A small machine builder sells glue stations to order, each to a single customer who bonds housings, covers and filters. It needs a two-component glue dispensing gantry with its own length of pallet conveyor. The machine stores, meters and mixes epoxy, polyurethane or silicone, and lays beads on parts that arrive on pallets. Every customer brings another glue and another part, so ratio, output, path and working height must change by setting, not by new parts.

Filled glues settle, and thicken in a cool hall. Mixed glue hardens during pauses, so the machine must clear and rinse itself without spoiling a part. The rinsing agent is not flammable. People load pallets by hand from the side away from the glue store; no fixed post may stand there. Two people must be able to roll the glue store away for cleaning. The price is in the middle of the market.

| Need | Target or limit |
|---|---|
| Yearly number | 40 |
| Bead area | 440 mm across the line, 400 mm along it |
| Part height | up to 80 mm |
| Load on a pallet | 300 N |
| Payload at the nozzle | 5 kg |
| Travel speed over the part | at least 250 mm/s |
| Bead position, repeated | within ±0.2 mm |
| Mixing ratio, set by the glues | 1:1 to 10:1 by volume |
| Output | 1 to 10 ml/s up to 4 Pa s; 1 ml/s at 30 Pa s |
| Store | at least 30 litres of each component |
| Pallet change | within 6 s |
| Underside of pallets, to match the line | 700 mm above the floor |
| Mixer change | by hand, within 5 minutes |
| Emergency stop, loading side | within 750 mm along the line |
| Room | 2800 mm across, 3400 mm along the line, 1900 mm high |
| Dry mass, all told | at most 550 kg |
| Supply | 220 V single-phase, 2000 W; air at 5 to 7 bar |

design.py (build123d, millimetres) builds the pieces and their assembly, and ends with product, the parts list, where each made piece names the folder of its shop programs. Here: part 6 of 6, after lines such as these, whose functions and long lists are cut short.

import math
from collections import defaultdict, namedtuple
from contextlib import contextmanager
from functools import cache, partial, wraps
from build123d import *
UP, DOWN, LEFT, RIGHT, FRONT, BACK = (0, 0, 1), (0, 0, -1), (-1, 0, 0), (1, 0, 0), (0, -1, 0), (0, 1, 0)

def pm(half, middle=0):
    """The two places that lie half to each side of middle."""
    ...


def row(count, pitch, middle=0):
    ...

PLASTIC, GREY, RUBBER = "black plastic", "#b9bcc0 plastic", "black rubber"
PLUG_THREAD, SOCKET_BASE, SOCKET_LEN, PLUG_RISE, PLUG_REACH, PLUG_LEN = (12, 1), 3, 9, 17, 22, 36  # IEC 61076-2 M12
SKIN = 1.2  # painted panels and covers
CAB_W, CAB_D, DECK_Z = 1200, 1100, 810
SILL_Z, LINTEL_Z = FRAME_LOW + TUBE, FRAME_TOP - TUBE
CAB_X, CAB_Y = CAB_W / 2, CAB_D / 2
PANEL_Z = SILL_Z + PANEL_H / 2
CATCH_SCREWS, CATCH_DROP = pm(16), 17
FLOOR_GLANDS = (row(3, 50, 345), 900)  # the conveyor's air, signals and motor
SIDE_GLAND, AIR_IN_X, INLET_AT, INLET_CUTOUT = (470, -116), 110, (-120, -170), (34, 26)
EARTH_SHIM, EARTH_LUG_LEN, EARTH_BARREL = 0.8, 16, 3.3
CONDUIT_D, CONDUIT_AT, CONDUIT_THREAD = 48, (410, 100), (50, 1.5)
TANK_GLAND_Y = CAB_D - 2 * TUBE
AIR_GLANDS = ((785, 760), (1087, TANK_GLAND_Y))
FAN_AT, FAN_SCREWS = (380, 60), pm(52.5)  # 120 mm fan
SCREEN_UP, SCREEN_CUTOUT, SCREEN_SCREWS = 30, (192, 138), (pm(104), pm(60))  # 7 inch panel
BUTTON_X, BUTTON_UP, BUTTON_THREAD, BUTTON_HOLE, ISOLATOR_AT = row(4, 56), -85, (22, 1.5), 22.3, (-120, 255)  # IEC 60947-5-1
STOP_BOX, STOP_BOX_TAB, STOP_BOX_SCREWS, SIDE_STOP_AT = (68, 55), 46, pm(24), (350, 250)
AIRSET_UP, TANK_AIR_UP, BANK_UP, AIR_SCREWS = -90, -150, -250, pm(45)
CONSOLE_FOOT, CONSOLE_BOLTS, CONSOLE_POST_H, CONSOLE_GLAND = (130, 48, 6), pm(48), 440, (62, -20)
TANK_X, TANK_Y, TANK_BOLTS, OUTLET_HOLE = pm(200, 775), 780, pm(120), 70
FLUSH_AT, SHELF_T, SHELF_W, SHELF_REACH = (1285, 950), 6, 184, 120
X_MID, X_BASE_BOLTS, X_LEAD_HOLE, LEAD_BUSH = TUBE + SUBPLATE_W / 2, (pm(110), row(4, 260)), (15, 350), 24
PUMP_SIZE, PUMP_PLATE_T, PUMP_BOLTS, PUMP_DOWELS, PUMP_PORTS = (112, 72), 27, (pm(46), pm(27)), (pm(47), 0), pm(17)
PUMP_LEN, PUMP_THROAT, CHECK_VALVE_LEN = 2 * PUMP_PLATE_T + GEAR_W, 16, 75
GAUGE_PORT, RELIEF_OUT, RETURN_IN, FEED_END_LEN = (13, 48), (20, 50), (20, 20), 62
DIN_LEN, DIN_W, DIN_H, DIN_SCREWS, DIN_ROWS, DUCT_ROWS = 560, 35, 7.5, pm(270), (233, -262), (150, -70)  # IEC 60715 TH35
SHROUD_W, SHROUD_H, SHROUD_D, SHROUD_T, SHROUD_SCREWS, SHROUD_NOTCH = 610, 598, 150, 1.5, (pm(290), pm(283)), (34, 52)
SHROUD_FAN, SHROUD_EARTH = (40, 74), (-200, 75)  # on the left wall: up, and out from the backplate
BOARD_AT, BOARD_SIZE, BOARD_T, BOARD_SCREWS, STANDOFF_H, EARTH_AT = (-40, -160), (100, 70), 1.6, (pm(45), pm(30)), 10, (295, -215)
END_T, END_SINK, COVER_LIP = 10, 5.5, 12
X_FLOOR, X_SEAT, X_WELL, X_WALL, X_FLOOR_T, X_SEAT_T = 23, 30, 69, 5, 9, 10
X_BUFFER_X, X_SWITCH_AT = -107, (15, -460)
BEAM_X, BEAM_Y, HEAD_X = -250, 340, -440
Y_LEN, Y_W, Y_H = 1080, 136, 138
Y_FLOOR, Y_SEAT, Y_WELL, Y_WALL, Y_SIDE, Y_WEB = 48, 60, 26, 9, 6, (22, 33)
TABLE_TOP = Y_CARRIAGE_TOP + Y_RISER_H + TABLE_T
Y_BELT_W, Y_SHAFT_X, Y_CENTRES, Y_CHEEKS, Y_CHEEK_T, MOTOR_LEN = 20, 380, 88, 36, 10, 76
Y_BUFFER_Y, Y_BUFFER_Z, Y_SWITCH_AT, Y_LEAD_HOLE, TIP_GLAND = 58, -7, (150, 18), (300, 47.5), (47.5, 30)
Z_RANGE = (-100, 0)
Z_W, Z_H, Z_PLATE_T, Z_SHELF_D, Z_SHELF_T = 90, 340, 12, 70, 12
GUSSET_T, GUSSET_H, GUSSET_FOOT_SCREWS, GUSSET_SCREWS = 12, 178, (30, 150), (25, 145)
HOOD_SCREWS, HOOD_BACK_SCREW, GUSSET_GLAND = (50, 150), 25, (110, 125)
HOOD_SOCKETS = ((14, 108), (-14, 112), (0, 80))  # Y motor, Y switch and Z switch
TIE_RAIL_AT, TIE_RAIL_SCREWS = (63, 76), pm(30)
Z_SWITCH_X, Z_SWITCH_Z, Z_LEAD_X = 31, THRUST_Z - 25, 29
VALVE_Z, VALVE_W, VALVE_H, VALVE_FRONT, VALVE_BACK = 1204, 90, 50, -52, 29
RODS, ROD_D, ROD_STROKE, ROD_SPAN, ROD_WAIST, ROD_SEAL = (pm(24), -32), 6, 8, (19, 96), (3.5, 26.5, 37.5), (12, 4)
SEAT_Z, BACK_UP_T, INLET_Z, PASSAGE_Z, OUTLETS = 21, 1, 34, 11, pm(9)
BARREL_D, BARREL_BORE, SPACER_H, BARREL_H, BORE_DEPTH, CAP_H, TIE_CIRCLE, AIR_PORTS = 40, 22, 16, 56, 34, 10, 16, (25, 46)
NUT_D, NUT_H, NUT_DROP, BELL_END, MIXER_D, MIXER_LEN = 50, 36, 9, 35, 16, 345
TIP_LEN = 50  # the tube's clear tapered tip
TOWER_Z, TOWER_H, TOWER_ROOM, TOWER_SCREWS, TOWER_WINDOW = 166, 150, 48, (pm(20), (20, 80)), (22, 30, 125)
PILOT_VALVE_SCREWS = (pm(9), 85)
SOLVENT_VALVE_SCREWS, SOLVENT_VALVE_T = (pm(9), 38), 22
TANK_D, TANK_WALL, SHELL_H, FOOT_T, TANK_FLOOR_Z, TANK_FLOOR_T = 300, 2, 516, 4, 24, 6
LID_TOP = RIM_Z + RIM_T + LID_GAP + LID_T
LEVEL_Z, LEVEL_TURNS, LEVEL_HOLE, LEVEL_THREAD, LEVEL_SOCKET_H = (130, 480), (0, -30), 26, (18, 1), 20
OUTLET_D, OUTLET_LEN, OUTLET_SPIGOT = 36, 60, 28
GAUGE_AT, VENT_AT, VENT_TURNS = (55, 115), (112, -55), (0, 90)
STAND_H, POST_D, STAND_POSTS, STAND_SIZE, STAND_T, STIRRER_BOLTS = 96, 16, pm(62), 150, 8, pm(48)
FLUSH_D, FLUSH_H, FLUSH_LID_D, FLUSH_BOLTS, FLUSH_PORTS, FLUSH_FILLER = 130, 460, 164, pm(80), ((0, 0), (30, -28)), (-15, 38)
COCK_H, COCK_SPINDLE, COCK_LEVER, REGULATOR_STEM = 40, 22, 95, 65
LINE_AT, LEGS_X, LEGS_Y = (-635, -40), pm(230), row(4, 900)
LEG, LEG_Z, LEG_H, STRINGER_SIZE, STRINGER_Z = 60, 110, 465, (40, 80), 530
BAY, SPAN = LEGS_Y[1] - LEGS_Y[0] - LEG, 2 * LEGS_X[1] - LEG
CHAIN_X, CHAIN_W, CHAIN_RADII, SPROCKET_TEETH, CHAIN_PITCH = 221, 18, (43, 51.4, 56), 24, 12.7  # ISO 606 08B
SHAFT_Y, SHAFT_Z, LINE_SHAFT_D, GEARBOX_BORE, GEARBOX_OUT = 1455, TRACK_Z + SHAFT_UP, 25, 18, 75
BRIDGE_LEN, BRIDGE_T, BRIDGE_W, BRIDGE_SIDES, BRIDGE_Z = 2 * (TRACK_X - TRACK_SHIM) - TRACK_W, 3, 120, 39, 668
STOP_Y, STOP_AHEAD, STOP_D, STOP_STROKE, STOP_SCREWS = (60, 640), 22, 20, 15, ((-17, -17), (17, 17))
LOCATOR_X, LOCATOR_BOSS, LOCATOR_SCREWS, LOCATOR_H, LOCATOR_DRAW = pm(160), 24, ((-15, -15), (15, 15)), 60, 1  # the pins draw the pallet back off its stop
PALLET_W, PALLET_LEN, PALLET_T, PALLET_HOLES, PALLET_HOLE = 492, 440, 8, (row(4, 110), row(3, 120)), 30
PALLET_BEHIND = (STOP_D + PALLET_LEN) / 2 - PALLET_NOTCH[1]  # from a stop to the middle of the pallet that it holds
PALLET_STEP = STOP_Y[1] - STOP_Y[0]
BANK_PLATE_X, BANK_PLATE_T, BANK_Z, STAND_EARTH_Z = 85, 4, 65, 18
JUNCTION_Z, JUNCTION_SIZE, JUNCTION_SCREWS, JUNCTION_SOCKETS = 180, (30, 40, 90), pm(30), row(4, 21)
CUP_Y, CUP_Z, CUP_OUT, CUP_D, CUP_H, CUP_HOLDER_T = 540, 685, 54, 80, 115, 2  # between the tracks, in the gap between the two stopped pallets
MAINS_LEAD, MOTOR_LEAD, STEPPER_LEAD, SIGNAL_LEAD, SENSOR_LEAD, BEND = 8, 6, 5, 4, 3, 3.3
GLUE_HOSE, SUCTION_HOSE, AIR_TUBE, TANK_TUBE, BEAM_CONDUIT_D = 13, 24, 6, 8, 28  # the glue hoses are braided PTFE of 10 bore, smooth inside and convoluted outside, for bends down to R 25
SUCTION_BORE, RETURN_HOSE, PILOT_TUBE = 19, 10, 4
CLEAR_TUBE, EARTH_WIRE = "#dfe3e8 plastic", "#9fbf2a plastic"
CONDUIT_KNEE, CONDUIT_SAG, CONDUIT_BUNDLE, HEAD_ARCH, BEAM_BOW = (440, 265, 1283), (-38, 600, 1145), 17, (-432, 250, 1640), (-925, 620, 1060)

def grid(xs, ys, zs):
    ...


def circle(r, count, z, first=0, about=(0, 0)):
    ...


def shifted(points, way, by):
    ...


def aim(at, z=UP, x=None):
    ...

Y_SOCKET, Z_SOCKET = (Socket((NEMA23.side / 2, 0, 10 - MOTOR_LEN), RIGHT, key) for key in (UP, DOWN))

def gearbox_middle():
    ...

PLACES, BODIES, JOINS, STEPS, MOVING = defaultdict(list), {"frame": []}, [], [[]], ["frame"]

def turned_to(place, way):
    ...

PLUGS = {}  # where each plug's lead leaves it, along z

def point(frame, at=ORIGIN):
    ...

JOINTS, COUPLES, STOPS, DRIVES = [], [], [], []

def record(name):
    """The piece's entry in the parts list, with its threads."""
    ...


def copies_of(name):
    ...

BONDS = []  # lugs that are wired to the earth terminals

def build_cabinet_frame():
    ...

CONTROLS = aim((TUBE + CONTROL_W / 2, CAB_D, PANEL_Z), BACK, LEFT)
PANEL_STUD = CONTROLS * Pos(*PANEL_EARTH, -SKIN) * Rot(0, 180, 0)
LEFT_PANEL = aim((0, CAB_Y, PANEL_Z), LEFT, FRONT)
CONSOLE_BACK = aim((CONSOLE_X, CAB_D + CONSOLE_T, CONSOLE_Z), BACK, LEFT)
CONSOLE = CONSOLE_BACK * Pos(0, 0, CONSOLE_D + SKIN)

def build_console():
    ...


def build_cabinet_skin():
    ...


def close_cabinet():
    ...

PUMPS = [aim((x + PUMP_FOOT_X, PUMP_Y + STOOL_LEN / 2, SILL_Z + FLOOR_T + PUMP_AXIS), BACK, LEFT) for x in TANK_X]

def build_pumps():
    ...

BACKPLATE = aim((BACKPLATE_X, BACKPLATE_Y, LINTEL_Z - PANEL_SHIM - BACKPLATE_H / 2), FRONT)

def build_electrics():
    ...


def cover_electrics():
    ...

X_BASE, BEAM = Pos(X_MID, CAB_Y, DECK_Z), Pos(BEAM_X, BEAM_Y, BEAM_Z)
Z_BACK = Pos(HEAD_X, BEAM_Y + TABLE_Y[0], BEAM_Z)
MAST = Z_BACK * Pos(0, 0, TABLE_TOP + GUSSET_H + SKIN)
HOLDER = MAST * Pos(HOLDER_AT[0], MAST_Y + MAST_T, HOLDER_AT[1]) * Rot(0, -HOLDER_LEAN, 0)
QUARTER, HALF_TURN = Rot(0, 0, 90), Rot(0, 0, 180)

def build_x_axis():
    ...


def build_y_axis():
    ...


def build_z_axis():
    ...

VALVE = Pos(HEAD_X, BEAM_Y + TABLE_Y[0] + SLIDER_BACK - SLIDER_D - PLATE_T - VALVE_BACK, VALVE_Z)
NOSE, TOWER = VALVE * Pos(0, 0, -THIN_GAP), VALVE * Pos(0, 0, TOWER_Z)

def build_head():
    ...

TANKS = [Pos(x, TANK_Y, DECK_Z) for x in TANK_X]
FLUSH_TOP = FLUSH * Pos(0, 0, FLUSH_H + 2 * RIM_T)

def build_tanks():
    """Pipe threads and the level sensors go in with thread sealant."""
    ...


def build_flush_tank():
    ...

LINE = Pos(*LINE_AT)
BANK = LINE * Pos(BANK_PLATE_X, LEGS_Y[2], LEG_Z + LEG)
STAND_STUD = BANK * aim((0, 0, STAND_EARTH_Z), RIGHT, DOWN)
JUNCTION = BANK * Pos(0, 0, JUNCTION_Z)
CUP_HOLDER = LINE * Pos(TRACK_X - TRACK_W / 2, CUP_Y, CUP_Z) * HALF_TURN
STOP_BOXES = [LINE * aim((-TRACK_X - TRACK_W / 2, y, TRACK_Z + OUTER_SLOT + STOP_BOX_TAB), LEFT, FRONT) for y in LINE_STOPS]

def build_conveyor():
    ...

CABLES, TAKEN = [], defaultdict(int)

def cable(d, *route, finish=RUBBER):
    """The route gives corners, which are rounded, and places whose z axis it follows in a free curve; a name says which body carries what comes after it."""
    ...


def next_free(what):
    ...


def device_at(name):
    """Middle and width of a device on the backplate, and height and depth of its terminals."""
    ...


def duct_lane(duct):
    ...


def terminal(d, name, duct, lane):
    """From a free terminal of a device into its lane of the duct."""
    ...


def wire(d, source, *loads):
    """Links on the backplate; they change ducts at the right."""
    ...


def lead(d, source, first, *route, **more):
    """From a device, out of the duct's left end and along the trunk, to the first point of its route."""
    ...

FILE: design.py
def main_conduit(aside=0, turn=0):
    """Stations of the conduit from the deck to its holder, or of a line inside it."""
    mouth = HOLDER * Pos(0, 32, 14)
    stations = [("frame", (*CONDUIT_AT, DECK_Z + 30), UP), ("frame", CONDUIT_KNEE, (-0.65, 0.65, 0.4)), ("beam", CONDUIT_SAG, LEFT),
                ("carriage", point(mouth, (0, 0, -30)), turned_to(mouth, UP)), ("carriage", point(mouth), turned_to(mouth, UP))]
    return [item for on, at, way in stations for item in (on, aim(at, way, Vector(BACK).cross(Vector(way))) * Rot(0, 0, turn) * Pos(aside, 0))]


def up_the_conduit(d=0):
    """The two glue hoses lie in the middle, the rest round them."""
    stations = main_conduit(d / 2, 180 * next_free("core")) if d == GLUE_HOSE else main_conduit(CONDUIT_BUNDLE, 137.5 * next_free("conduit"))
    return [point(stations[1], (0, 0, -100)), *stations]


def beam_conduit(aside=0):
    """From the socket in the gusset to the elbow at the beam's tip."""
    socket = Z_BACK * aim((-Z_W / 2 - 24, GUSSET_GLAND[0] + aside, TABLE_TOP + GUSSET_GLAND[1]), LEFT)
    elbow = BEAM * aim((-Y_LEN / 2 - END_T - 20 + aside, TIP_GLAND[0] + 40, TIP_GLAND[1]), FRONT)
    return ["carriage", socket, "beam", Pos(aside, 0) * aim(BEAM_BOW, (-0.2, 0, -1), BACK), elbow]


def to_plug(what, reach, aside=0):
    """The last straight of a lead."""
    return [point(PLUGS[what], (aside, 0, z)) for z in (reach, 0)]


def over_to_head(*corners):
    """From the conduit's mouth, in an arch that takes up the Z stroke, down to corners about the valve."""
    arch = Pos(HEAD_ARCH) * aim((corners[0][0] / 6, 0, 6 * (next_free("arch") % 2)), FRONT)
    return ["head", arch, VALVE * aim(corners[0], DOWN), *(point(VALVE, p) for p in corners[1:])]


def to_hood(k):
    """From the conduit's mouth down to a plug on the gussets' hood."""
    plug = PLUGS["hood", k]
    return [MAST * aim((22, 90 - 4 * k, 200), (-0.7, 0.7, 0), UP), plug * aim((0, 0, 110), DOWN), point(plug)]


def from_hood(k, z):
    """From under that plug's socket down to z, in the gussets' coordinates."""
    return ["carriage", *(point(Z_BACK, (*HOOD_SOCKETS[k], TABLE_TOP + v)) for v in (GUSSET_H + SKIN - SOCKET_LEN, z))]


def into_beam(k, x):
    """Through the gusset box, the small conduit and the beam's rear cell, up to the rail seat."""
    y = HOOD_SOCKETS[k][1] - GUSSET_GLAND[0]
    conduit, level = beam_conduit(y), TIP_GLAND[1]
    inside = [point(conduit[-1], (0, 0, 40 - y)), *(point(BEAM, (Y_LEAD_HOLE[0] + x, TIP_GLAND[0] + y, z)) for z in (level, Y_SEAT + 18))]
    return [*from_hood(k, GUSSET_GLAND[1]), *conduit, *inside]


def behind_controls(x, y, depth):
    return [point(CONTROLS, (x, y, -depth - reach)) for reach in (60, 0)]


def to_console(x, y, depth):
    """Up through the deck, in through the console's back, and to the back of a device."""
    u, v, _ = circle(4.5, 5, 0, about=CONSOLE_GLAND)[next_free("console")]
    gland = point(CONSOLE_BACK, (u, v, 22))
    return [*grid(gland[0], TANK_GLAND_Y - v + CONSOLE_GLAND[1], (DECK_Z - 80, gland[2])), gland, point(CONSOLE_BACK, (x, y, 22)), point(CONSOLE, (x, y, -depth))]


def to_conveyor(k):
    """Down through a gland in the floor, across to the stand and along its lower rail."""
    x, y, rail = FLOOR_GLANDS[0][k], FLOOR_GLANDS[1], LINE_AT[0] + SPAN / 2 - 30 + 10 * k
    return [(x, y, SILL_Z + 30), (x, y, 60 - 10 * k), (rail, y, 60 - 10 * k), (rail, y, LEG_Z + LEG + 6)]


def to_junction(d, source, k, run):
    """A lead from the cabinet to its plug on the conveyor's junction box."""
    (x, _, z), plug = run[-1], to_plug(("line", k), 50)
    lead(d, source, *run, (x, plug[0][1] + 80, z), *plug)


def wire_cabinet():
    drivers = [*(("Stepper driver", k) for k in range(5)), "Mixer driver"]
    relays = [("Solid state relay", k) for k in range(4)]
    feed, isolator = (behind_controls(ISOLATOR_AT[0], y, 50 + SKIN) for y in pm(10, ISOLATOR_AT[1]))
    cable(MAINS_LEAD, *(point(CONTROLS, (INLET_AT[0], INLET_AT[1] - 4, z)) for z in (-22, -110)), *feed)
    lead(MAINS_LEAD, "Breaker", shifted(tuple(isolator[0]), RIGHT, 70)[0], *isolator)
    wire(MOTOR_LEAD, "Contactor", "Fuse block")
    wire(MOTOR_LEAD, "Breaker", "Contactor", "Fuse block")
    wire(MOTOR_LEAD, "Fuse block", "Control supply", "Drive supply", "Inverter", *relays)
    wire(MOTOR_LEAD, "Drive supply", "Drive fuses")
    wire(STEPPER_LEAD, "Drive fuses", *drivers)
    wire(STEPPER_LEAD, "Control supply", "Control fuses")
    wire(SIGNAL_LEAD, "Control fuses", "Terminal strip", "PLC", "Motion controller", "Safety relay")
    wire(SENSOR_LEAD, "Motion controller", *drivers)
    wire(SENSOR_LEAD, "PLC", "Motion controller", "Board inputs", "Inverter", "Drive supply", *relays)
    (start, *_, depth), (end, *_) = device_at("Board outputs"), device_at("Coil supply")
    for k, x in enumerate(row(4, 5)):  # each coil lead's common core
        cable(2, *(point(BACKPLATE, (u, end[1] - 2.5, z)) for u, z in ((start[0] + x, 46 - 3 * k), (end[0] - x, 46 - 3 * k), (end[0] - x, depth))))
    for x in BUTTON_X[:2]:
        lead(SENSOR_LEAD, "PLC", *to_console(x, BUTTON_UP, 50 + SKIN))
    lead(STEPPER_LEAD, "PLC", *to_console(0, SCREEN_UP + 40, 28))
    lead(SIGNAL_LEAD, "Board outputs", *behind_controls(0, BANK_UP + 42, 47 + SKIN))
    lead(SENSOR_LEAD, "PLC", *(point(CONTROLS, (x, AIRSET_UP + 5, z)) for x, z in ((AIR_IN_X, -80), (AIR_IN_X, 48), (25, 48))))
    lead(SENSOR_LEAD, "Terminal strip", *grid((80, 38 + SKIN), CAB_Y - FAN_AT[0], PANEL_Z + FAN_AT[1]))
    x, lane = SHROUD_T + 28 - SHROUD_W / 2, duct_lane(DUCT_ROWS[1])
    fan = [*grid(x, DUCT_ROWS[1] + lane[0], (lane[1], SHROUD_FAN[1] + 40)), (x, SHROUD_FAN[0] - 60, SHROUD_FAN[1] + 40)]
    cable(SENSOR_LEAD, *terminal(SENSOR_LEAD, "Terminal strip", DUCT_ROWS[1], lane), *(point(BACKPLATE, p) for p in fan))


def wire_stop_circuit():
    """All emergency stops and door switches lie in series, on two channels."""
    wire(SIGNAL_LEAD, "Safety relay", "Contactor", "Board supply")
    wire(SENSOR_LEAD, "Contactor", "Safety relay")  # the mirror contact, in series with the reset button
    wire(SENSOR_LEAD, "Safety relay", "PLC", "Motion controller")
    for d, x in zip((SENSOR_LEAD, SIGNAL_LEAD), BUTTON_X[2:]):  # reset button and emergency stop
        lead(d, "Safety relay", *to_console(x, BUTTON_UP, 50 + SKIN))
    for switch in PLACES["Door switch"]:
        lead(SIGNAL_LEAD, "Safety relay", *(point(Pos(switch.position), (x, 0, 4 - CATCH_DROP)) for x in (-45, -10)))
    side = [(*SIDE_GLAND, -60), (*SIDE_GLAND, 16), (SIDE_GLAND[0], SIDE_STOP_AT[1], 16), (SIDE_STOP_AT[0] + STOP_BOX[0] / 2, SIDE_STOP_AT[1], 16)]
    lead(SIGNAL_LEAD, "Safety relay", *(point(LEFT_PANEL, p) for p in side))
    to_junction(SIGNAL_LEAD, "Safety relay", 3, shifted(to_conveyor(1), FRONT, 5))
    first, middle, last = STOP_BOXES
    under, start = -STOP_BOX[0] / 2, point(JUNCTION, (6, -12, JUNCTION_SIZE[2] / 2))
    end = point(middle, (0, under, 30))
    cable(SIGNAL_LEAD, start, *((*at[:2], STRINGER_Z - 60) for at in (start, end)), end)
    for x, other in zip(pm(20), (last, first)):
        cable(SIGNAL_LEAD, *(point(middle, (x, under - y, 30)) for y in (0, 30)), *(point(other, (0, under - y, 30)) for y in (30, 0)))


def wire_earth():
    first, second = ([point(lug, (0, EARTH_LUG_LEN + y, z)) for y, z in ((13, 80), (13, EARTH_BARREL), (-2, EARTH_BARREL))] for lug in (PANEL_STUD, PANEL_STUD * Pos(0, 0, EARTH_SHIM) * HALF_TURN))
    cable(SENSOR_LEAD, *(point(CONTROLS, (INLET_AT[0] - 8, INLET_AT[1] + 4, z)) for z in (-22, -80)), *first, finish=EARTH_WIRE)
    lead(SENSOR_LEAD, "Terminal strip", *second, finish=EARTH_WIRE)
    (x, y), duct = EARTH_AT, DUCT_ROWS[1]
    lane = duct_lane(duct)
    plate = ((x, duct + lane[0], lane[1]), *grid(x, (y + EARTH_LUG_LEN + 40, y + EARTH_LUG_LEN - 2), EARTH_BARREL))
    cable(SENSOR_LEAD, *terminal(SENSOR_LEAD, "Terminal strip", duct, lane), *(point(BACKPLATE, p) for p in plate), finish=EARTH_WIRE)
    for lug in BONDS:
        lead(SENSOR_LEAD, "Terminal strip", *(point(lug, (0, EARTH_LUG_LEN + y, EARTH_BARREL)) for y in (40, -2)), finish=EARTH_WIRE)
    run = shifted(to_conveyor(0), BACK, 5)
    lead(SENSOR_LEAD, "Terminal strip", *run, (run[-1][0] - 5, BANK.position.Y + 200, run[-1][2]), *(point(STAND_STUD, (0, EARTH_LUG_LEN + y, EARTH_BARREL)) for y in (70, -2)), finish=EARTH_WIRE)


def wire_arm():
    (x, y), plug = X_LEAD_HOLE, to_plug("X motor", 35)
    corners = [point(X_BASE, (x + 2, y, z)) for z in (-80, X_FLOOR + 14)]
    lead(STEPPER_LEAD, ("Stepper driver", 0), *corners, (corners[1][0], plug[0][1], corners[1][2]), *plug)
    lead(SENSOR_LEAD, "Motion controller", *(point(X_BASE, p) for p in ((x - 4, y, -80), (x - 4, y, X_FLOOR + 6), (X_SWITCH_AT[0], X_SWITCH_AT[1] + 6, X_FLOOR + 3))))
    for k, (d, source) in enumerate(((STEPPER_LEAD, ("Stepper driver", 1)), (SENSOR_LEAD, "Motion controller"), (SENSOR_LEAD, "Motion controller"))):
        lead(d, source, *up_the_conduit(), *to_hood(k))
    plug, floor = to_plug("Y motor", 18), point(BEAM, (Y_SHAFT_X - 35, 6, Y_FLOOR + 8))
    cable(STEPPER_LEAD, *into_beam(0, 2), floor, (*plug[0][:2], floor[2]), *plug)
    cable(SENSOR_LEAD, *into_beam(1, -3), *(point(BEAM * Pos(*Y_SWITCH_AT), (x, y, Y_FLOOR + z)) for x, y, z in ((100, -18, 8), (40, 0, 3), (12, 0, 3))))
    cable(SENSOR_LEAD, *from_hood(2, Z_SWITCH_Z - TABLE_TOP), *(point(Z_BACK, (x, y, Z_SWITCH_Z)) for x, y in ((22, TIE_RAIL_AT[0]), (Z_LEAD_X, 25), (Z_LEAD_X, -Z_PLATE_T))))
    for d, source, aside in ((STEPPER_LEAD, ("Stepper driver", 2), -2), (SIGNAL_LEAD, "Board outputs", 2.5)):  # motor and brake share a plug
        above, end = to_plug("Z motor", 70, aside)
        lead(d, source, *up_the_conduit(), Pos(*above) * aim((-10, 55, 68 + d), FRONT), aim(tuple(above), DOWN), end)
    lead(MOTOR_LEAD, "Mixer driver", *up_the_conduit(), *over_to_head(tuple(point(VALVE.inverse() * PLUGS["mixer"]))))
    lead(SIGNAL_LEAD, "Board outputs", *up_the_conduit(), *over_to_head((-VALVE_BACK - 10, 0, TOWER_Z + PILOT_VALVE_SCREWS[1] + 125)))


def wire_tanks():
    behind, stand = TANK_GLAND_Y - TANK_Y, LID_TOP + STAND_H + STAND_T
    for k, (side, tank) in enumerate(zip("AB", TANKS)):
        lead(STEPPER_LEAD, ("Stepper driver", 3 + k), *to_plug(("pump", side), 20))
        lead(SENSOR_LEAD, "PLC", point(PLUGS["pressure", side]))
        lead(MOTOR_LEAD, ("Solid state relay", k), *(point(tank, p) for p in (*grid(0, behind + 3, (-80, stand - 50)), (-62, 90, stand + 60))), *to_plug(f"stirrer {side}", 65))
        lead(STEPPER_LEAD, ("Solid state relay", 2 + k), point(tank, (0, -30, TANK_FLOOR_Z - 2)))
        for x, z in zip(pm(2.5), LEVEL_Z):
            lead(SENSOR_LEAD, "PLC", *(point(tank, p) for p in grid(x, behind - 3, (-80, z - 90))), *to_plug((side, z), 20))


def wire_conveyor():
    to_junction(MAINS_LEAD, "Inverter", 0, to_conveyor(2))
    to_junction(MOTOR_LEAD, "Board outputs", 1, to_conveyor(1))
    to_junction(STEPPER_LEAD, "PLC", 2, shifted(to_conveyor(1), BACK, 5))
    (depth, width, height), end = JUNCTION_SIZE, LINE * Pos(0, -SHAFT_Y, STRINGER_Z)
    sag = [end * aim((SPAN / 2 - 10, 70, 20), FRONT), end * aim((20, 5, -42), LEFT), end * aim((-245, 60, -22), (-0.9, 0.4, 0), UP), end * aim((38 - gearbox_middle(), 103, -15), (-0.5, 0.87, 0), UP)]
    out = [point(JUNCTION, (depth / 2, -width / 2 - y, 20)) for y in (0, 60)]
    cable(MAINS_LEAD, *out, (sag[0].position.X, out[1][1], sag[0].position.Z), *sag)
    cable(MOTOR_LEAD, point(JUNCTION, (depth - 5, 0, -height / 2)), point(BANK, (depth - 5, 0, BANK_Z + 52)))
    stops, locators = grid(0, STOP_Y, BRIDGE_Z - BRIDGE_T - 85), grid(LOCATOR_X, STOP_Y[0], BRIDGE_Z - BRIDGE_T - LOCATOR_H)

    def hung(d, *start, end):
        x, y, _ = start[-1]
        cable(d, *start, (x, y, STRINGER_Z + d), (*end[:2], STRINGER_Z + d), end)
    for valve, (x, y, z) in zip((-22, 22, -4, 4), stops + locators):  # both locators are on the middle valve
        for port in pm(8):
            hung(AIR_TUBE, *(point(BANK, (reach, valve, BANK_Z - 10 + port)) for reach in (47, 78 - port / 2)), end=point(LINE, (x + port, y, z)))
    switches = [point(LINE, p) for p in shifted(stops + locators, BACK, 12)] + [point(PLUGS["pallet", k]) for k in range(2)]
    for start, end in zip(grid((15, 24), row(3, 10), height / 2), switches):
        hung(SENSOR_LEAD, point(JUNCTION, start), end=end)


def to_head(d, *start, ends, **more):
    """A hose along the cabinet's floor and up the conduit."""
    run, (_, y, z) = up_the_conduit(d), start[-1]
    cable(d, *start, (run[0][0], y, z), (*run[0][:2], z), *run, *over_to_head(*ends), **more)


def lay_hoses():
    def valve(x, y, reach):
        return [point(CONTROLS, (x, BANK_UP + y, -47 - SKIN - z)) for z in (0, reach)]

    def down_to(x, y, z, reach):
        return (x, y + reach, TOWER_Z + 120), (x, y + reach, z), (x, y, z)
    for side, tank, pump in zip((-1, 1), TANKS, PUMPS):
        (x, _, z), tail = point(pump, (0, PUMP_PORTS[1], 0)), point(tank, (0, 0, TANK_FLOOR_Z - OUTLET_LEN - 150 - FEED_END_LEN))
        cable(SUCTION_HOSE, tail, (x, TANK_Y, z), point(pump, (0, PUMP_PORTS[1], PUMP_LEN + FEED_END_LEN)), finish=CLEAR_TUBE)
        relief, inlet = (GAUGE_PORT[0] + RELIEF_OUT[1], PUMP_PORTS[0] + RELIEF_OUT[0], PUMP_LEN + GAUGE_PORT[1]), (0, PUMP_PORTS[1] + RETURN_IN[0], PUMP_LEN + RETURN_IN[1])
        cable(RETURN_HOSE, *(point(pump, p) for p in (relief, *((u, inlet[1] + 40, w) for u, _, w in (relief, inlet)), inlet)))
        to_head(GLUE_HOSE, *(point(pump, (0, PUMP_PORTS[0], PUMP_LEN + z)) for z in (CHECK_VALVE_LEN, CHECK_VALVE_LEN + 60 + 10 * side)), ends=down_to(side * (VALVE_W / 2 + 20), RODS[1] + 26, INLET_Z, 46))
    cable(TANK_TUBE, *(point(CONTROLS, p) for p in ((25, AIRSET_UP - 2, 33), *grid(AIR_IN_X, AIRSET_UP - 2, (33, -50)), *grid((AIR_IN_X, 52), BANK_UP, -11))))
    feed = [point(CONTROLS, (x, BANK_UP - 10, -11)) for x in (-52, -75)]
    run = to_conveyor(0)
    cable(AIR_TUBE, *feed, (*run[0][:2], feed[0][2]), *run[1:], (run[-1][0], BANK.position.Y + 250, run[-1][2]), *(point(BANK, (10, y, BANK_Z)) for y in (120, 52)))
    pilot, level = -VALVE_BACK - 18, TOWER_Z + PILOT_VALVE_SCREWS[1]
    to_head(AIR_TUBE, point(CONTROLS, (-52, BANK_UP + 10, -11)), *(point(CONTROLS, (-95, BANK_UP + 10, z)) for z in (-11, -130)), ends=((pilot - 24, 8, level + 90), (pilot - 24, 8, level - 8), (pilot, 8, level - 8)))
    for k, port in enumerate(VALVE_H + SPACER_H + z for z in AIR_PORTS):
        x, z = RODS[0][1] + BARREL_D / 2 + 16, level + 22 - 12 * k
        cable(AIR_TUBE, "head", VALVE * aim((pilot, 0, z), LEFT), VALVE * aim((45 * k - 185, 0, port + 30 * k + 10), DOWN), VALVE * aim((-x, RODS[1], port), RIGHT))
        cable(AIR_TUBE, "head", *(point(VALVE, p) for p in (*grid(pilot + 9, (-13.5, -36), z), (x + 30 - 8 * k, -36, z), *grid((x + 30 - 8 * k, x), RODS[1], port))))
    flush_x, gland = VALVE_W / 2 + 13, (CAB_Y + SIDE_GLAND[0], PANEL_Z + SIDE_GLAND[1])
    x, z = VALVE_BACK + SOLVENT_VALVE_T / 2, TOWER_Z + SOLVENT_VALVE_SCREWS[1]
    blow, signal, solvent = (grid(x, y, (TOWER_Z + TOWER_H + MOTOR_LEN, z + top)) for y, top in ((-11, 30), (0, 52), (11, 30)))
    to_head(AIR_TUBE, *valve(22, -15, 130), ends=blow)
    to_head(PILOT_TUBE, *valve(0, -15, 120), ends=signal)
    dip = FLUSH_TOP * Pos(*FLUSH_PORTS[1])
    to_head(AIR_TUBE, dip * aim((22, 0, 18), RIGHT), dip * aim((72, 30, -150), DOWN), aim((FLUSH_AT[0] + 25, gland[0] + 12, gland[1]), LEFT), aim((CAB_W + 10, gland[0], gland[1] - 3.5), LEFT),
            *grid(CAB_W - 70, (gland[0], gland[0] - 80), gland[1] - 3.5), ends=solvent, finish=CLEAR_TUBE)
    for side in (-1, 1):  # solvent and air wash both passages
        corners = (*grid(x + 5 * side, 10, (z - 12, z - 55)), (side * flush_x, 16 + 10 * side, z - 75 - 20 * side), *down_to(side * flush_x, 20, PASSAGE_Z, 28)[1:])
        cable(AIR_TUBE, "head", *(point(VALVE, p) for p in corners), finish=CLEAR_TUBE)
    start, top = [point(CONTROLS, (-42, BANK_UP - 15, z)) for z in (-20 - SKIN, -158)], point(FLUSH_TOP, (-42, 0, COCK_H + REGULATOR_STEM))
    cable(AIR_TUBE, *start, (CAB_W - 55, *start[1][1:]), *grid((CAB_W - 55, CAB_W + 22), gland[0], gland[1] + 3.5), *grid(CAB_W + 22, (gland[0], top[1]), top[2]), top, finish=CLEAR_TUBE)
    cable(TANK_TUBE, *valve(-22, -15, 110), *(point(CONTROLS, (x, TANK_AIR_UP, z)) for x, z in ((-62, -157 - SKIN), (-62, -28), (-21, -28))))
    for k, (tank, (x, y), turn) in enumerate(zip(TANKS, AIR_GLANDS, VENT_TURNS)):
        start = [point(CONTROLS, (u, TANK_AIR_UP + 20 * k - 10, z)) for u, z in ((21, -28), (62, -28), (62, 15 * k - 138))]
        cock = tank * Pos(*VENT_AT, LID_TOP + 36) * Rot(0, 0, turn)
        above = [(x, y, cock.position.Z), point(cock, (30, 0, 0))] if k else [aim((x, y, DECK_Z + 5), UP), aim((x + 5, y - 45, DECK_Z + 330), UP), cock * aim((30, 0, 0), LEFT)]
        cable(TANK_TUBE, *start, (x, *start[-1][1:]), (x, y, PANEL_Z), *above)


def lay_conduits():
    """Corrugated sleeves round the leads and hoses."""
    cable(CONDUIT_D, *main_conduit(), finish=PLASTIC)
    cable(BEAM_CONDUIT_D, *beam_conduit(), finish=PLASTIC)


def build_cables():
    for lay in (wire_cabinet, wire_stop_circuit, wire_earth, wire_arm, wire_tanks, wire_conveyor, lay_hoses, lay_conduits):
        lay()


def build_machine():
    build_cabinet_frame()
    build_pumps()
    build_electrics()
    build_cabinet_skin()
    build_x_axis()
    build_y_axis()
    build_z_axis()
    build_head()
    build_tanks()
    build_flush_tank()
    build_console()
    build_conveyor()
    cover_electrics()
    close_cabinet()
    build_cables()

def dispensing_cycle():
    """A pallet comes in and is located while the head purges into its cup; the head lays a bead round the pallet and rises; the pallet leaves."""
    def pins(z):
        return {"locator": z, "second locator": z}

    def rods(z):
        return {"move": {"rod A": z, "rod B": z}, "seconds": 0.1}

    def shot(k):
        return {"pump A": 240 * k, "pump B": 120 * k, "mixer": -3600 * k, "stirrer A": 360 + 180 * k, "stirrer B": 360 + 180 * k}
    feed = 360 * PALLET_STEP / (SPROCKET_TEETH * CHAIN_PITCH)
    near, far = pm(PALLET_LEN / 2 - 50, LINE_AT[1] + STOP_Y[0] + PALLET_BEHIND + LOCATOR_DRAW - VALVE.position.Y)
    left, right = pm(PALLET_W / 2 - 20, LINE_AT[0] - HEAD_X)
    cup = (CUP_HOLDER * Pos(CUP_OUT, 0)).position - VALVE.position
    steps = [{"move": {"queue stop": -STOP_STROKE}, "seconds": 0.2},
             {"move": {"conveyor": feed, "leaving pallet": PALLET_STEP, "waiting pallet": PALLET_STEP, "X": cup.Y, "Y": cup.X, **shot(0)}, "seconds": 1.6},
             {"move": {"Z": Z_RANGE[0], "queue stop": 0, **pins(8), "waiting pallet": PALLET_STEP - LOCATOR_DRAW}, "seconds": 0.4},
             rods(-ROD_STROKE), {"move": {**pins(STOP_STROKE), **shot(1)}, "seconds": 0.3}, rods(0),
             {"move": {"X": far, "Y": right, "Z": Z_RANGE[0] / 2}, "seconds": 0.3}, {"move": {"Z": Z_RANGE[0]}, "seconds": 0.2}, rods(-ROD_STROKE)]
    for k, (x, y) in enumerate(((far, left), (near, left), (near, right), (far, right)), 2):
        steps.append({"move": {"X": x, "Y": y, **shot(k)}, "seconds": 0.6, "steady": True})
    return steps + [rods(0), {"move": {"Z": 0, **pins(0), "work stop": -STOP_STROKE}, "seconds": 0.5},
                    {"move": {"conveyor": 1.5 * feed, "waiting pallet": 1.5 * PALLET_STEP}, "seconds": 0.8}]


if __name__ == "__main__":
    build_machine()
    assembly = Compound(children=[
        *copies_of("Long rail"),  # Long rail
        *copies_of("Floor bearer"),  # Floor bearer
        *copies_of("Cabinet post"),  # Cabinet post
        *copies_of("Side rail"),  # Side rail
        *copies_of("Flush shelf"),  # Flush shelf
        *copies_of("Mullion"),  # Mullion
        *copies_of("Deck bearer"),  # Deck bearer
        *copies_of("Arm subplate"),  # Arm subplate
        *copies_of("Arm rib"),  # Arm rib
        *copies_of("Castor plate"),  # Castor plate
        *copies_of("Castor fork"),  # Castor fork
        *copies_of("Castor wheel"),  # Castor wheel
        *copies_of("Cap screw M6x10"),  # Cap screw M6x10
        *copies_of("Cable bush"),  # Cable bush
        *copies_of("Earth lock washer"),  # Earth lock washer
        *copies_of("Earth lug"),  # Earth lug
        *copies_of("Button screw M4x8"),  # Button screw M4x8
        *copies_of("Rivet nut M5"),  # Rivet nut M5
        *copies_of("Rivet nut M6"),  # Rivet nut M6
        *copies_of("Cabinet floor"),  # Cabinet floor
        *copies_of("Button screw M5x12"),  # Button screw M5x12
        *copies_of("Cable gland"),  # Cable gland
        *copies_of("Cable gland nut"),  # Cable gland nut
        *copies_of("Pump stool"),  # Pump stool
        *copies_of("Pump motor"),  # Pump motor
        *copies_of("Pump motor output"),  # Pump motor output
        *copies_of("Cap screw M5x12"),  # Cap screw M5x12
        *copies_of("Pump coupling"),  # Pump coupling
        *copies_of("Pump front plate"),  # Pump front plate
        *copies_of("Pump bush"),  # Pump bush
        *copies_of("Pump seal"),  # Pump seal
        *copies_of("Dowel 6x50"),  # Dowel 6x50
        *copies_of("Drive gear"),  # Drive gear
        *copies_of("Idle gear"),  # Idle gear
        *copies_of("Pump gear plate"),  # Pump gear plate
        *copies_of("Pump port plate"),  # Pump port plate
        *copies_of("Cap screw M6x80"),  # Cap screw M6x80
        *copies_of("Pump nipple"),  # Pump nipple
        *copies_of("Check valve"),  # Check valve
        *copies_of("Pressure switch"),  # Pressure switch
        *copies_of("Relief valve"),  # Relief valve
        *copies_of("Angle plug"),  # Angle plug
        *copies_of("Cap screw M6x20"),  # Cap screw M6x20
        *copies_of("Backplate"),  # Backplate
        *copies_of("Rivet nut M4"),  # Rivet nut M4
        *copies_of("Pillar M5x150"),  # Pillar M5x150
        *copies_of("Shim M6"),  # Shim M6
        *copies_of("Standoff"),  # Standoff
        *copies_of("Output board"),  # Output board
        *copies_of("Button screw M3x6"),  # Button screw M3x6
        *copies_of("DIN rail"),  # DIN rail
        *copies_of("Wiring duct"),  # Wiring duct
        *copies_of("Button screw M4x12"),  # Button screw M4x12
        *copies_of("Earth stud"),  # Earth stud
        *copies_of("Earth nut"),  # Earth nut
        *copies_of("Stepper driver"),  # Stepper driver
        *copies_of("Mixer driver"),  # Mixer driver
        *copies_of("Inverter"),  # Inverter
        *copies_of("Motion controller"),  # Motion controller
        *copies_of("Drive supply"),  # Drive supply
        *copies_of("Breaker"),  # Breaker
        *copies_of("Contactor"),  # Contactor
        *copies_of("Safety relay"),  # Safety relay
        *copies_of("Control supply"),  # Control supply
        *copies_of("PLC"),  # PLC
        *copies_of("Solid state relay"),  # Solid state relay
        *copies_of("Fuse block"),  # Fuse block
        *copies_of("Control fuses"),  # Control fuses
        *copies_of("Drive fuses"),  # Drive fuses
        *copies_of("Terminal strip"),  # Terminal strip
        *copies_of("Cap screw M6x16"),  # Cap screw M6x16
        *copies_of("Side panel"),  # Side panel
        *copies_of("Shim M4"),  # Shim M4
        *copies_of("Grommet"),  # Grommet
        *copies_of("Stop box"),  # Stop box
        *copies_of("Emergency stop"),  # Emergency stop
        *copies_of("Control panel"),  # Control panel
        *copies_of("Cabinet fan"),  # Cabinet fan
        *copies_of("Main switch"),  # Main switch
        *copies_of("Contact block"),  # Contact block
        *copies_of("Air regulator"),  # Air regulator
        *copies_of("Air plug"),  # Air plug
        *copies_of("Tank regulator"),  # Tank regulator
        *copies_of("Solenoid bank"),  # Solenoid bank
        *copies_of("Mains inlet"),  # Mains inlet
        *copies_of("Deck"),  # Deck
        *copies_of("Conduit gland"),  # Conduit gland
        *copies_of("Gland nut"),  # Gland nut
        *copies_of("X base"),  # X base
        *copies_of("Cap screw M8x16"),  # Cap screw M8x16
        *copies_of("X rail"),  # X rail
        *copies_of("Cap screw M5x20"),  # Cap screw M5x20
        *copies_of("X block"),  # X block
        *copies_of("Idler fork"),  # Idler fork
        *copies_of("Idler pulley"),  # Idler pulley
        *copies_of("Bearing 608 outer ring"),  # Bearing 608 outer ring
        *copies_of("Bearing 608 inner ring"),  # Bearing 608 inner ring
        *copies_of("Idler spacer"),  # Idler spacer
        *copies_of("Dowel 8x45"),  # Dowel 8x45
        *copies_of("Washer M5"),  # Washer M5
        *copies_of("Cap screw M5x25"),  # Cap screw M5x25
        *copies_of("X motor mount"),  # X motor mount
        *copies_of("X motor"),  # X motor
        *copies_of("X rotor"),  # X rotor
        *copies_of("Cap screw M5x16"),  # Cap screw M5x16
        *copies_of("Key 5x5x20"),  # Key 5x5x20
        *copies_of("Drive pulley"),  # Drive pulley
        *copies_of("Set screw M4x6"),  # Set screw M4x6
        *copies_of("Home switch"),  # Home switch
        *copies_of("Cap screw M3x12"),  # Cap screw M3x12
        *copies_of("X carriage"),  # X carriage
        *copies_of("Buffer 20x15"),  # Buffer 20x15
        *copies_of("Stop block"),  # Stop block
        *copies_of("Cap screw M6x55"),  # Cap screw M6x55
        *copies_of("X front plate"),  # X front plate
        *copies_of("X rear plate"),  # X rear plate
        *copies_of("Belt clamp"),  # Belt clamp
        *copies_of("X belt"),  # X belt
        *copies_of("Clamp cap"),  # Clamp cap
        *copies_of("Cap screw M4x20"),  # Cap screw M4x20
        *copies_of("Cap screw M5x35"),  # Cap screw M5x35
        *copies_of("X side cover"),  # X side cover
        *copies_of("X top cover"),  # X top cover
        *copies_of("X riser"),  # X riser
        *copies_of("Dowel 6x20"),  # Dowel 6x20
        *copies_of("Saddle"),  # Saddle
        *copies_of("Y beam"),  # Y beam
        *copies_of("Cap screw M8x90"),  # Cap screw M8x90
        *copies_of("Y rail"),  # Y rail
        *copies_of("Cap screw M4x16"),  # Cap screw M4x16
        *copies_of("Y block"),  # Y block
        *copies_of("Y motor mount"),  # Y motor mount
        *copies_of("Bearing 6000 outer ring"),  # Bearing 6000 outer ring
        *copies_of("Bearing 6000 inner ring"),  # Bearing 6000 inner ring
        *copies_of("Y motor"),  # Y motor
        *copies_of("Y rotor"),  # Y rotor
        *copies_of("Cap screw M4x12"),  # Cap screw M4x12
        *copies_of("Key 2x2x12"),  # Key 2x2x12
        *copies_of("Motor pulley"),  # Motor pulley
        *copies_of("Set screw M3x3"),  # Set screw M3x3
        *copies_of("Countershaft"),  # Countershaft
        *copies_of("Key 3x3x14"),  # Key 3x3x14
        *copies_of("Reduction pulley"),  # Reduction pulley
        *copies_of("Y bearing cheek"),  # Y bearing cheek
        *copies_of("Reduction belt"),  # Reduction belt
        *copies_of("Y carriage"),  # Y carriage
        *copies_of("Buffer 15x20"),  # Buffer 15x20
        *copies_of("Y tip plate"),  # Y tip plate
        *copies_of("Y root plate"),  # Y root plate
        *copies_of("Y belt"),  # Y belt
        *copies_of("Conduit elbow"),  # Conduit elbow
        *copies_of("Y side cover"),  # Y side cover
        *copies_of("Y top cover"),  # Y top cover
        *copies_of("Y riser"),  # Y riser
        *copies_of("Dowel 5x16"),  # Dowel 5x16
        *copies_of("Y table"),  # Y table
        *copies_of("Left gusset"),  # Left gusset
        *copies_of("Right gusset"),  # Right gusset
        *copies_of("Tie rail"),  # Tie rail
        *copies_of("Button screw M4x20"),  # Button screw M4x20
        *copies_of("Cap screw M6x30"),  # Cap screw M6x30
        *copies_of("Conduit socket"),  # Conduit socket
        *copies_of("Gusset hood"),  # Gusset hood
        *copies_of("Panel socket"),  # Panel socket
        *copies_of("Socket nut"),  # Socket nut
        *copies_of("Straight plug"),  # Straight plug
        *copies_of("Conduit mast"),  # Conduit mast
        *copies_of("Conduit holder"),  # Conduit holder
        *copies_of("Button screw M5x10"),  # Button screw M5x10
        *copies_of("Z back plate"),  # Z back plate
        *copies_of("Z rail"),  # Z rail
        *copies_of("Z block"),  # Z block
        *copies_of("Z slider"),  # Z slider
        *copies_of("Ball nut"),  # Ball nut
        *copies_of("Ball screw"),  # Ball screw
        *copies_of("Z thrust block"),  # Z thrust block
        *copies_of("Bearing 7000 outer ring"),  # Bearing 7000 outer ring
        *copies_of("Bearing 7000 inner ring"),  # Bearing 7000 inner ring
        *copies_of("Bearing retainer"),  # Bearing retainer
        *copies_of("Cap screw M4x10"),  # Cap screw M4x10
        *copies_of("Thrust nut"),  # Thrust nut
        *copies_of("Z foot"),  # Z foot
        *copies_of("Cap screw M5x50"),  # Cap screw M5x50
        *copies_of("Z motor shelf"),  # Z motor shelf
        *copies_of("Shaft coupling"),  # Shaft coupling
        *copies_of("Z motor"),  # Z motor
        *copies_of("Z rotor"),  # Z rotor
        *copies_of("Z cover"),  # Z cover
        *copies_of("Valve body"),  # Valve body
        *copies_of("Mixer seal"),  # Mixer seal
        *copies_of("Mixer bush"),  # Mixer bush
        *copies_of("Back-up ring"),  # Back-up ring
        *copies_of("Rod seal"),  # Rod seal
        *copies_of("Seal lantern"),  # Seal lantern
        *copies_of("Cylinder spacer"),  # Cylinder spacer
        *copies_of("Cylinder barrel"),  # Cylinder barrel
        *copies_of("Valve rod"),  # Valve rod
        *copies_of("Piston"),  # Piston
        *copies_of("Piston ring"),  # Piston ring
        *copies_of("Cylinder cap"),  # Cylinder cap
        *copies_of("Cap screw M4x90"),  # Cap screw M4x90
        *copies_of("Set screw M6x35"),  # Set screw M6x35
        *copies_of("Adjuster nut"),  # Adjuster nut
        *copies_of("Air fitting"),  # Air fitting
        *copies_of("Port plug"),  # Port plug
        *copies_of("Flush valve"),  # Flush valve
        *copies_of("Glue elbow"),  # Glue elbow
        *copies_of("Nose gasket"),  # Nose gasket
        *copies_of("Valve nose"),  # Valve nose
        *copies_of("Nose seal"),  # Nose seal
        *copies_of("Head plate"),  # Head plate
        *copies_of("Mixer tower"),  # Mixer tower
        *copies_of("Mixer shaft"),  # Mixer shaft
        *copies_of("Mixer motor"),  # Mixer motor
        *copies_of("Mixer motor rotor"),  # Mixer motor rotor
        *copies_of("Pilot valve"),  # Pilot valve
        *copies_of("Cap screw M3x25"),  # Cap screw M3x25
        *copies_of("Solvent valve"),  # Solvent valve
        *copies_of("Cap screw M3x30"),  # Cap screw M3x30
        *copies_of("Mixing rotor"),  # Mixing rotor
        *copies_of("Mixing tube"),  # Mixing tube
        *copies_of("Mixer nut"),  # Mixer nut
        *copies_of("Mixer steady"),  # Mixer steady
        *copies_of("Thumb screw"),  # Thumb screw
        *copies_of("Tank floor"),  # Tank floor
        *copies_of("Outlet socket"),  # Outlet socket
        *copies_of("Tank shell"),  # Tank shell
        *copies_of("Tank foot"),  # Tank foot
        *copies_of("Tank rim"),  # Tank rim
        *copies_of("Sensor socket"),  # Sensor socket
        *copies_of("Clamp lug"),  # Clamp lug
        *copies_of("Swing bolt"),  # Swing bolt
        *copies_of("Clamp rivet"),  # Clamp rivet
        *copies_of("Floor heater"),  # Floor heater
        *copies_of("Level sensor"),  # Level sensor
        *copies_of("Ball valve"),  # Ball valve
        *copies_of("Strainer"),  # Strainer
        *copies_of("Hose tail"),  # Hose tail
        *copies_of("Lid gasket"),  # Lid gasket
        *copies_of("Tank lid"),  # Tank lid
        *copies_of("Filler neck"),  # Filler neck
        *copies_of("Gland pad"),  # Gland pad
        *copies_of("Stand post"),  # Stand post
        *copies_of("Filler seal"),  # Filler seal
        *copies_of("Filler cap"),  # Filler cap
        *copies_of("Gland gasket"),  # Gland gasket
        *copies_of("Stirrer housing"),  # Stirrer housing
        *copies_of("Stirrer seal"),  # Stirrer seal
        *copies_of("Bearing 6002 outer ring"),  # Bearing 6002 outer ring
        *copies_of("Bearing 6002 inner ring"),  # Bearing 6002 inner ring
        *copies_of("Bearing spacer"),  # Bearing spacer
        *copies_of("Stirrer shaft"),  # Stirrer shaft
        *copies_of("Stirrer coupling"),  # Stirrer coupling
        *copies_of("Blade hub"),  # Blade hub
        *copies_of("Stirrer blade"),  # Stirrer blade
        *copies_of("Set screw M8x12"),  # Set screw M8x12
        *copies_of("Pressure gauge"),  # Pressure gauge
        *copies_of("Vent cock"),  # Vent cock
        *copies_of("Stand plate"),  # Stand plate
        *copies_of("Cap screw M8x20"),  # Cap screw M8x20
        *copies_of("Stirrer motor"),  # Stirrer motor
        *copies_of("Stirrer motor output"),  # Stirrer motor output
        *copies_of("Stirrer plug"),  # Stirrer plug
        *copies_of("Ring nut"),  # Ring nut
        *copies_of("Flush floor"),  # Flush floor
        *copies_of("Flush shell"),  # Flush shell
        *copies_of("Flush lid"),  # Flush lid
        *copies_of("Dip tube"),  # Dip tube
        *copies_of("Flush plug"),  # Flush plug
        *copies_of("Flush cock"),  # Flush cock
        *copies_of("Flush cock lever"),  # Flush cock lever
        *copies_of("Flush regulator"),  # Flush regulator
        *copies_of("Cap screw M6x12"),  # Cap screw M6x12
        *copies_of("Console foot"),  # Console foot
        *copies_of("Console post"),  # Console post
        *copies_of("Console back"),  # Console back
        *copies_of("Post cap"),  # Post cap
        *copies_of("Pillar M5x90"),  # Pillar M5x90
        *copies_of("Console case"),  # Console case
        *copies_of("Touch screen"),  # Touch screen
        *copies_of("Push button"),  # Push button
        *copies_of("Reset button"),  # Reset button
        *copies_of("Stand rail"),  # Stand rail
        *copies_of("Stand leg"),  # Stand leg
        *copies_of("Stand cross rail"),  # Stand cross rail
        *copies_of("Stand stringer"),  # Stand stringer
        *copies_of("Track shoe"),  # Track shoe
        *copies_of("Valve plate"),  # Valve plate
        *copies_of("Foot plate"),  # Foot plate
        *copies_of("Levelling foot"),  # Levelling foot
        *copies_of("Foot nut"),  # Foot nut
        *copies_of("Track"),  # Track
        *copies_of("Wear strip"),  # Wear strip
        *copies_of("Slot nut"),  # Slot nut
        *copies_of("Track shim"),  # Track shim
        *copies_of("Cross tie"),  # Cross tie
        *copies_of("Stop bridge"),  # Stop bridge
        *copies_of("Stop cylinder"),  # Stop cylinder
        *copies_of("Stop rod"),  # Stop rod
        *copies_of("Locator cylinder"),  # Locator cylinder
        *copies_of("Locator rod"),  # Locator rod
        *copies_of("Round pin"),  # Round pin
        *copies_of("Diamond pin"),  # Diamond pin
        *copies_of("Pallet sensor"),  # Pallet sensor
        *copies_of("Sensor nut"),  # Sensor nut
        *copies_of("Cup holder"),  # Cup holder
        *copies_of("Purge cup"),  # Purge cup
        *copies_of("Junction box"),  # Junction box
        *copies_of("Drive shaft"),  # Drive shaft
        *copies_of("Key 8x7x20"),  # Key 8x7x20
        *copies_of("Sprocket"),  # Sprocket
        *copies_of("Set screw M6x8"),  # Set screw M6x8
        *copies_of("Shaft plate"),  # Shaft plate
        *copies_of("Bearing 6004 outer ring"),  # Bearing 6004 outer ring
        *copies_of("Bearing 6004 inner ring"),  # Bearing 6004 inner ring
        *copies_of("Nip guard"),  # Nip guard
        *copies_of("Button screw M5x25"),  # Button screw M5x25
        *copies_of("Gearbox plate"),  # Gearbox plate
        *copies_of("Key 6x6x50"),  # Key 6x6x50
        *copies_of("Conveyor motor"),  # Conveyor motor
        *copies_of("Worm wheel"),  # Worm wheel
        *copies_of("Washer M6"),  # Washer M6
        *copies_of("Tail shaft"),  # Tail shaft
        *copies_of("Chain"),  # Chain
        *copies_of("Pallet"),  # Pallet
        *copies_of("Pallet bush"),  # Pallet bush
        *copies_of("Switchgear cover"),  # Switchgear cover
        *copies_of("Magnetic catch"),  # Magnetic catch
        *copies_of("Door switch"),  # Door switch
        *copies_of("Front panel"),  # Front panel
        *copies_of("Flush pull"),  # Flush pull
        *copies_of("Rear panel"),  # Rear panel
        *copies_of("Drip pan"),  # Drip pan
        *copies_of("Drip grate"),  # Drip grate
    ])

    nozzle = point(NOSE, (0, 0, -MIXER_LEN - TIP_LEN))
    product = {
        "name": "Two-component glue dispensing gantry",
        "yearly": 40,
        "pieces": {name: record(name) for name in PLACES},
        "bodies": BODIES,
        "joins": JOINS,
        "joints": JOINTS,
        "couples": COUPLES,
        "stops": STOPS,
        "drives": DRIVES,
        "tools": [{"on": "Mixing tube-1", "at": nozzle, "payload_kg": 5}],
        # Supply rails
        #   220 V 16 A: inlet, isolator, breaker (3 x 1.5 mm2); the earth wire runs to a stud on the control panel and on to the earth terminals,
        #     and from these to backplate, switchgear cover, frame, deck, the four other panels and the conveyor's stand; motors and tanks have earth cores.
        #   220 V 12 A behind the contactor: drive supply, inverter and the four solid-state relays; these and the control supply have a 4 A fuse each.
        #   48 V 12.5 A from the drive supply, through the drive fuses: five stepper drivers, 4 A each, and the mixer's driver, 6.3 A.
        #   24 V 5 A from the control supply, through the control fuses: 1.25 A each for the PLC with screen and sensors,
        #     the motion controller with the home switches, and the two fans; 2 A for the safety relay.
        #   24 V 2 A behind the safety relay: contactor and output board.
        # Loads, their drivers or inputs, and their cables
        #   X motor 3 A: stepper driver 1, 4 x 0.5 mm2 up through the deck and the X base.
        #   Y motor 3 A: stepper driver 2, 4 x 0.5 mm2 through the main conduit to a plug on the gusset hood, then through the small conduit and the beam.
        #   Z motor 3 A: stepper driver 3, 4 x 0.5 mm2 through the main conduit; its brake 0.2 A: output board, 2 x 0.5 mm2 beside it.
        #   Pump motors 3 A: stepper drivers 4 and 5, 4 x 0.5 mm2. The steppers have no encoders.
        #   Mixer motor 3.5 A, 8 A peak, with Hall sensors: mixer driver, 3 x 0.75 and 5 x 0.14 mm2 through the main conduit.
        #   X, Y and Z home switches: motion controller, 3 x 0.14 mm2; those of Y and Z plug in on the gusset hood.
        #   Pilot valve and two solenoid banks, 0.125 A a coil: output board, through the main conduit, along the trunk and under the floor.
        #   Conveyor motor 1 A: inverter, 4 x 1 mm2 screened. It, and the conveyor's valves, sensors and stops, plug in at the junction box on the stand.
        #   Stirrer motors 1 A and floor heaters 1.8 A: solid-state relays 1 to 4, 3 x 0.75 mm2 through the deck.
        #   Level sensors, pallet sensors, reed switches, air and glue pressure switches, start and stop buttons,
        #     the safety relay's signal and the drive supply's power-good: PLC inputs, 3 x 0.14 mm2. Fans: terminal strip.
        # Stop circuit
        #   Five emergency stops and two door switches: two channels to the safety relay, 4 x 0.5 mm2. It drops the contactor and the output board:
        #     all drives stop, the brake falls in, the glue and solvent valves shut. Its signal contacts make PLC and motion controller drop their outputs and the program.
        #   It closes again only when the reset button is pressed and let go. Nothing moves until start is pressed; the brake lifts after power-good, and the axes home first.
        # Air, 5 to 7 bar: filter regulator, then pilot valve, flush tank, conveyor bank and cabinet bank (glue tanks through their 1 bar regulator, solvent valve, blow air).
        # Glue: about 5 bar for each Pa s at 12 ml/s, so 20 bar gives full output up to 4 Pa s, and 1.6 ml/s at 30 Pa s.
        #   22 bar stops the pumps, and at 25 bar each relief valve returns the flow to its pump's inlet.
        "cables": CABLES,
        "order": STEPS[0],
        "show": dispensing_cycle(),
        "carries": [{"on": ["Pallet-2"], "newtons": 300}],
        "spec": {
            "size": [None, None, 1700],
            "grams": 420000,  # an estimate: 270 kg for the dispenser, 140 for the conveyor, and two pallets
            "volts": 220,
            "watts": 2000,  # 1200 and the two heaters
            "loads": [{"in": "Tank shell-1", "bar": 1.2}, {"in": "Flush shell-1", "bar": 3.5}],
            "hot": {"Floor heater-1": 70, "Floor heater-2": 70},
            "flows": [{"of": f"glue {side}", "bar": 20, "in": point(VALVE, (way * (VALVE_W / 2 + 20), RODS[1] + 22, INLET_Z)), "out": shifted(tuple(nozzle), UP, 3)[0],
                       "open": {f"rod {side}": -ROD_STROKE}, "shut": {f"rod {side}": 0}, "bore": 1} for side, way in zip("AB", (-1, 1))],
        },
    }
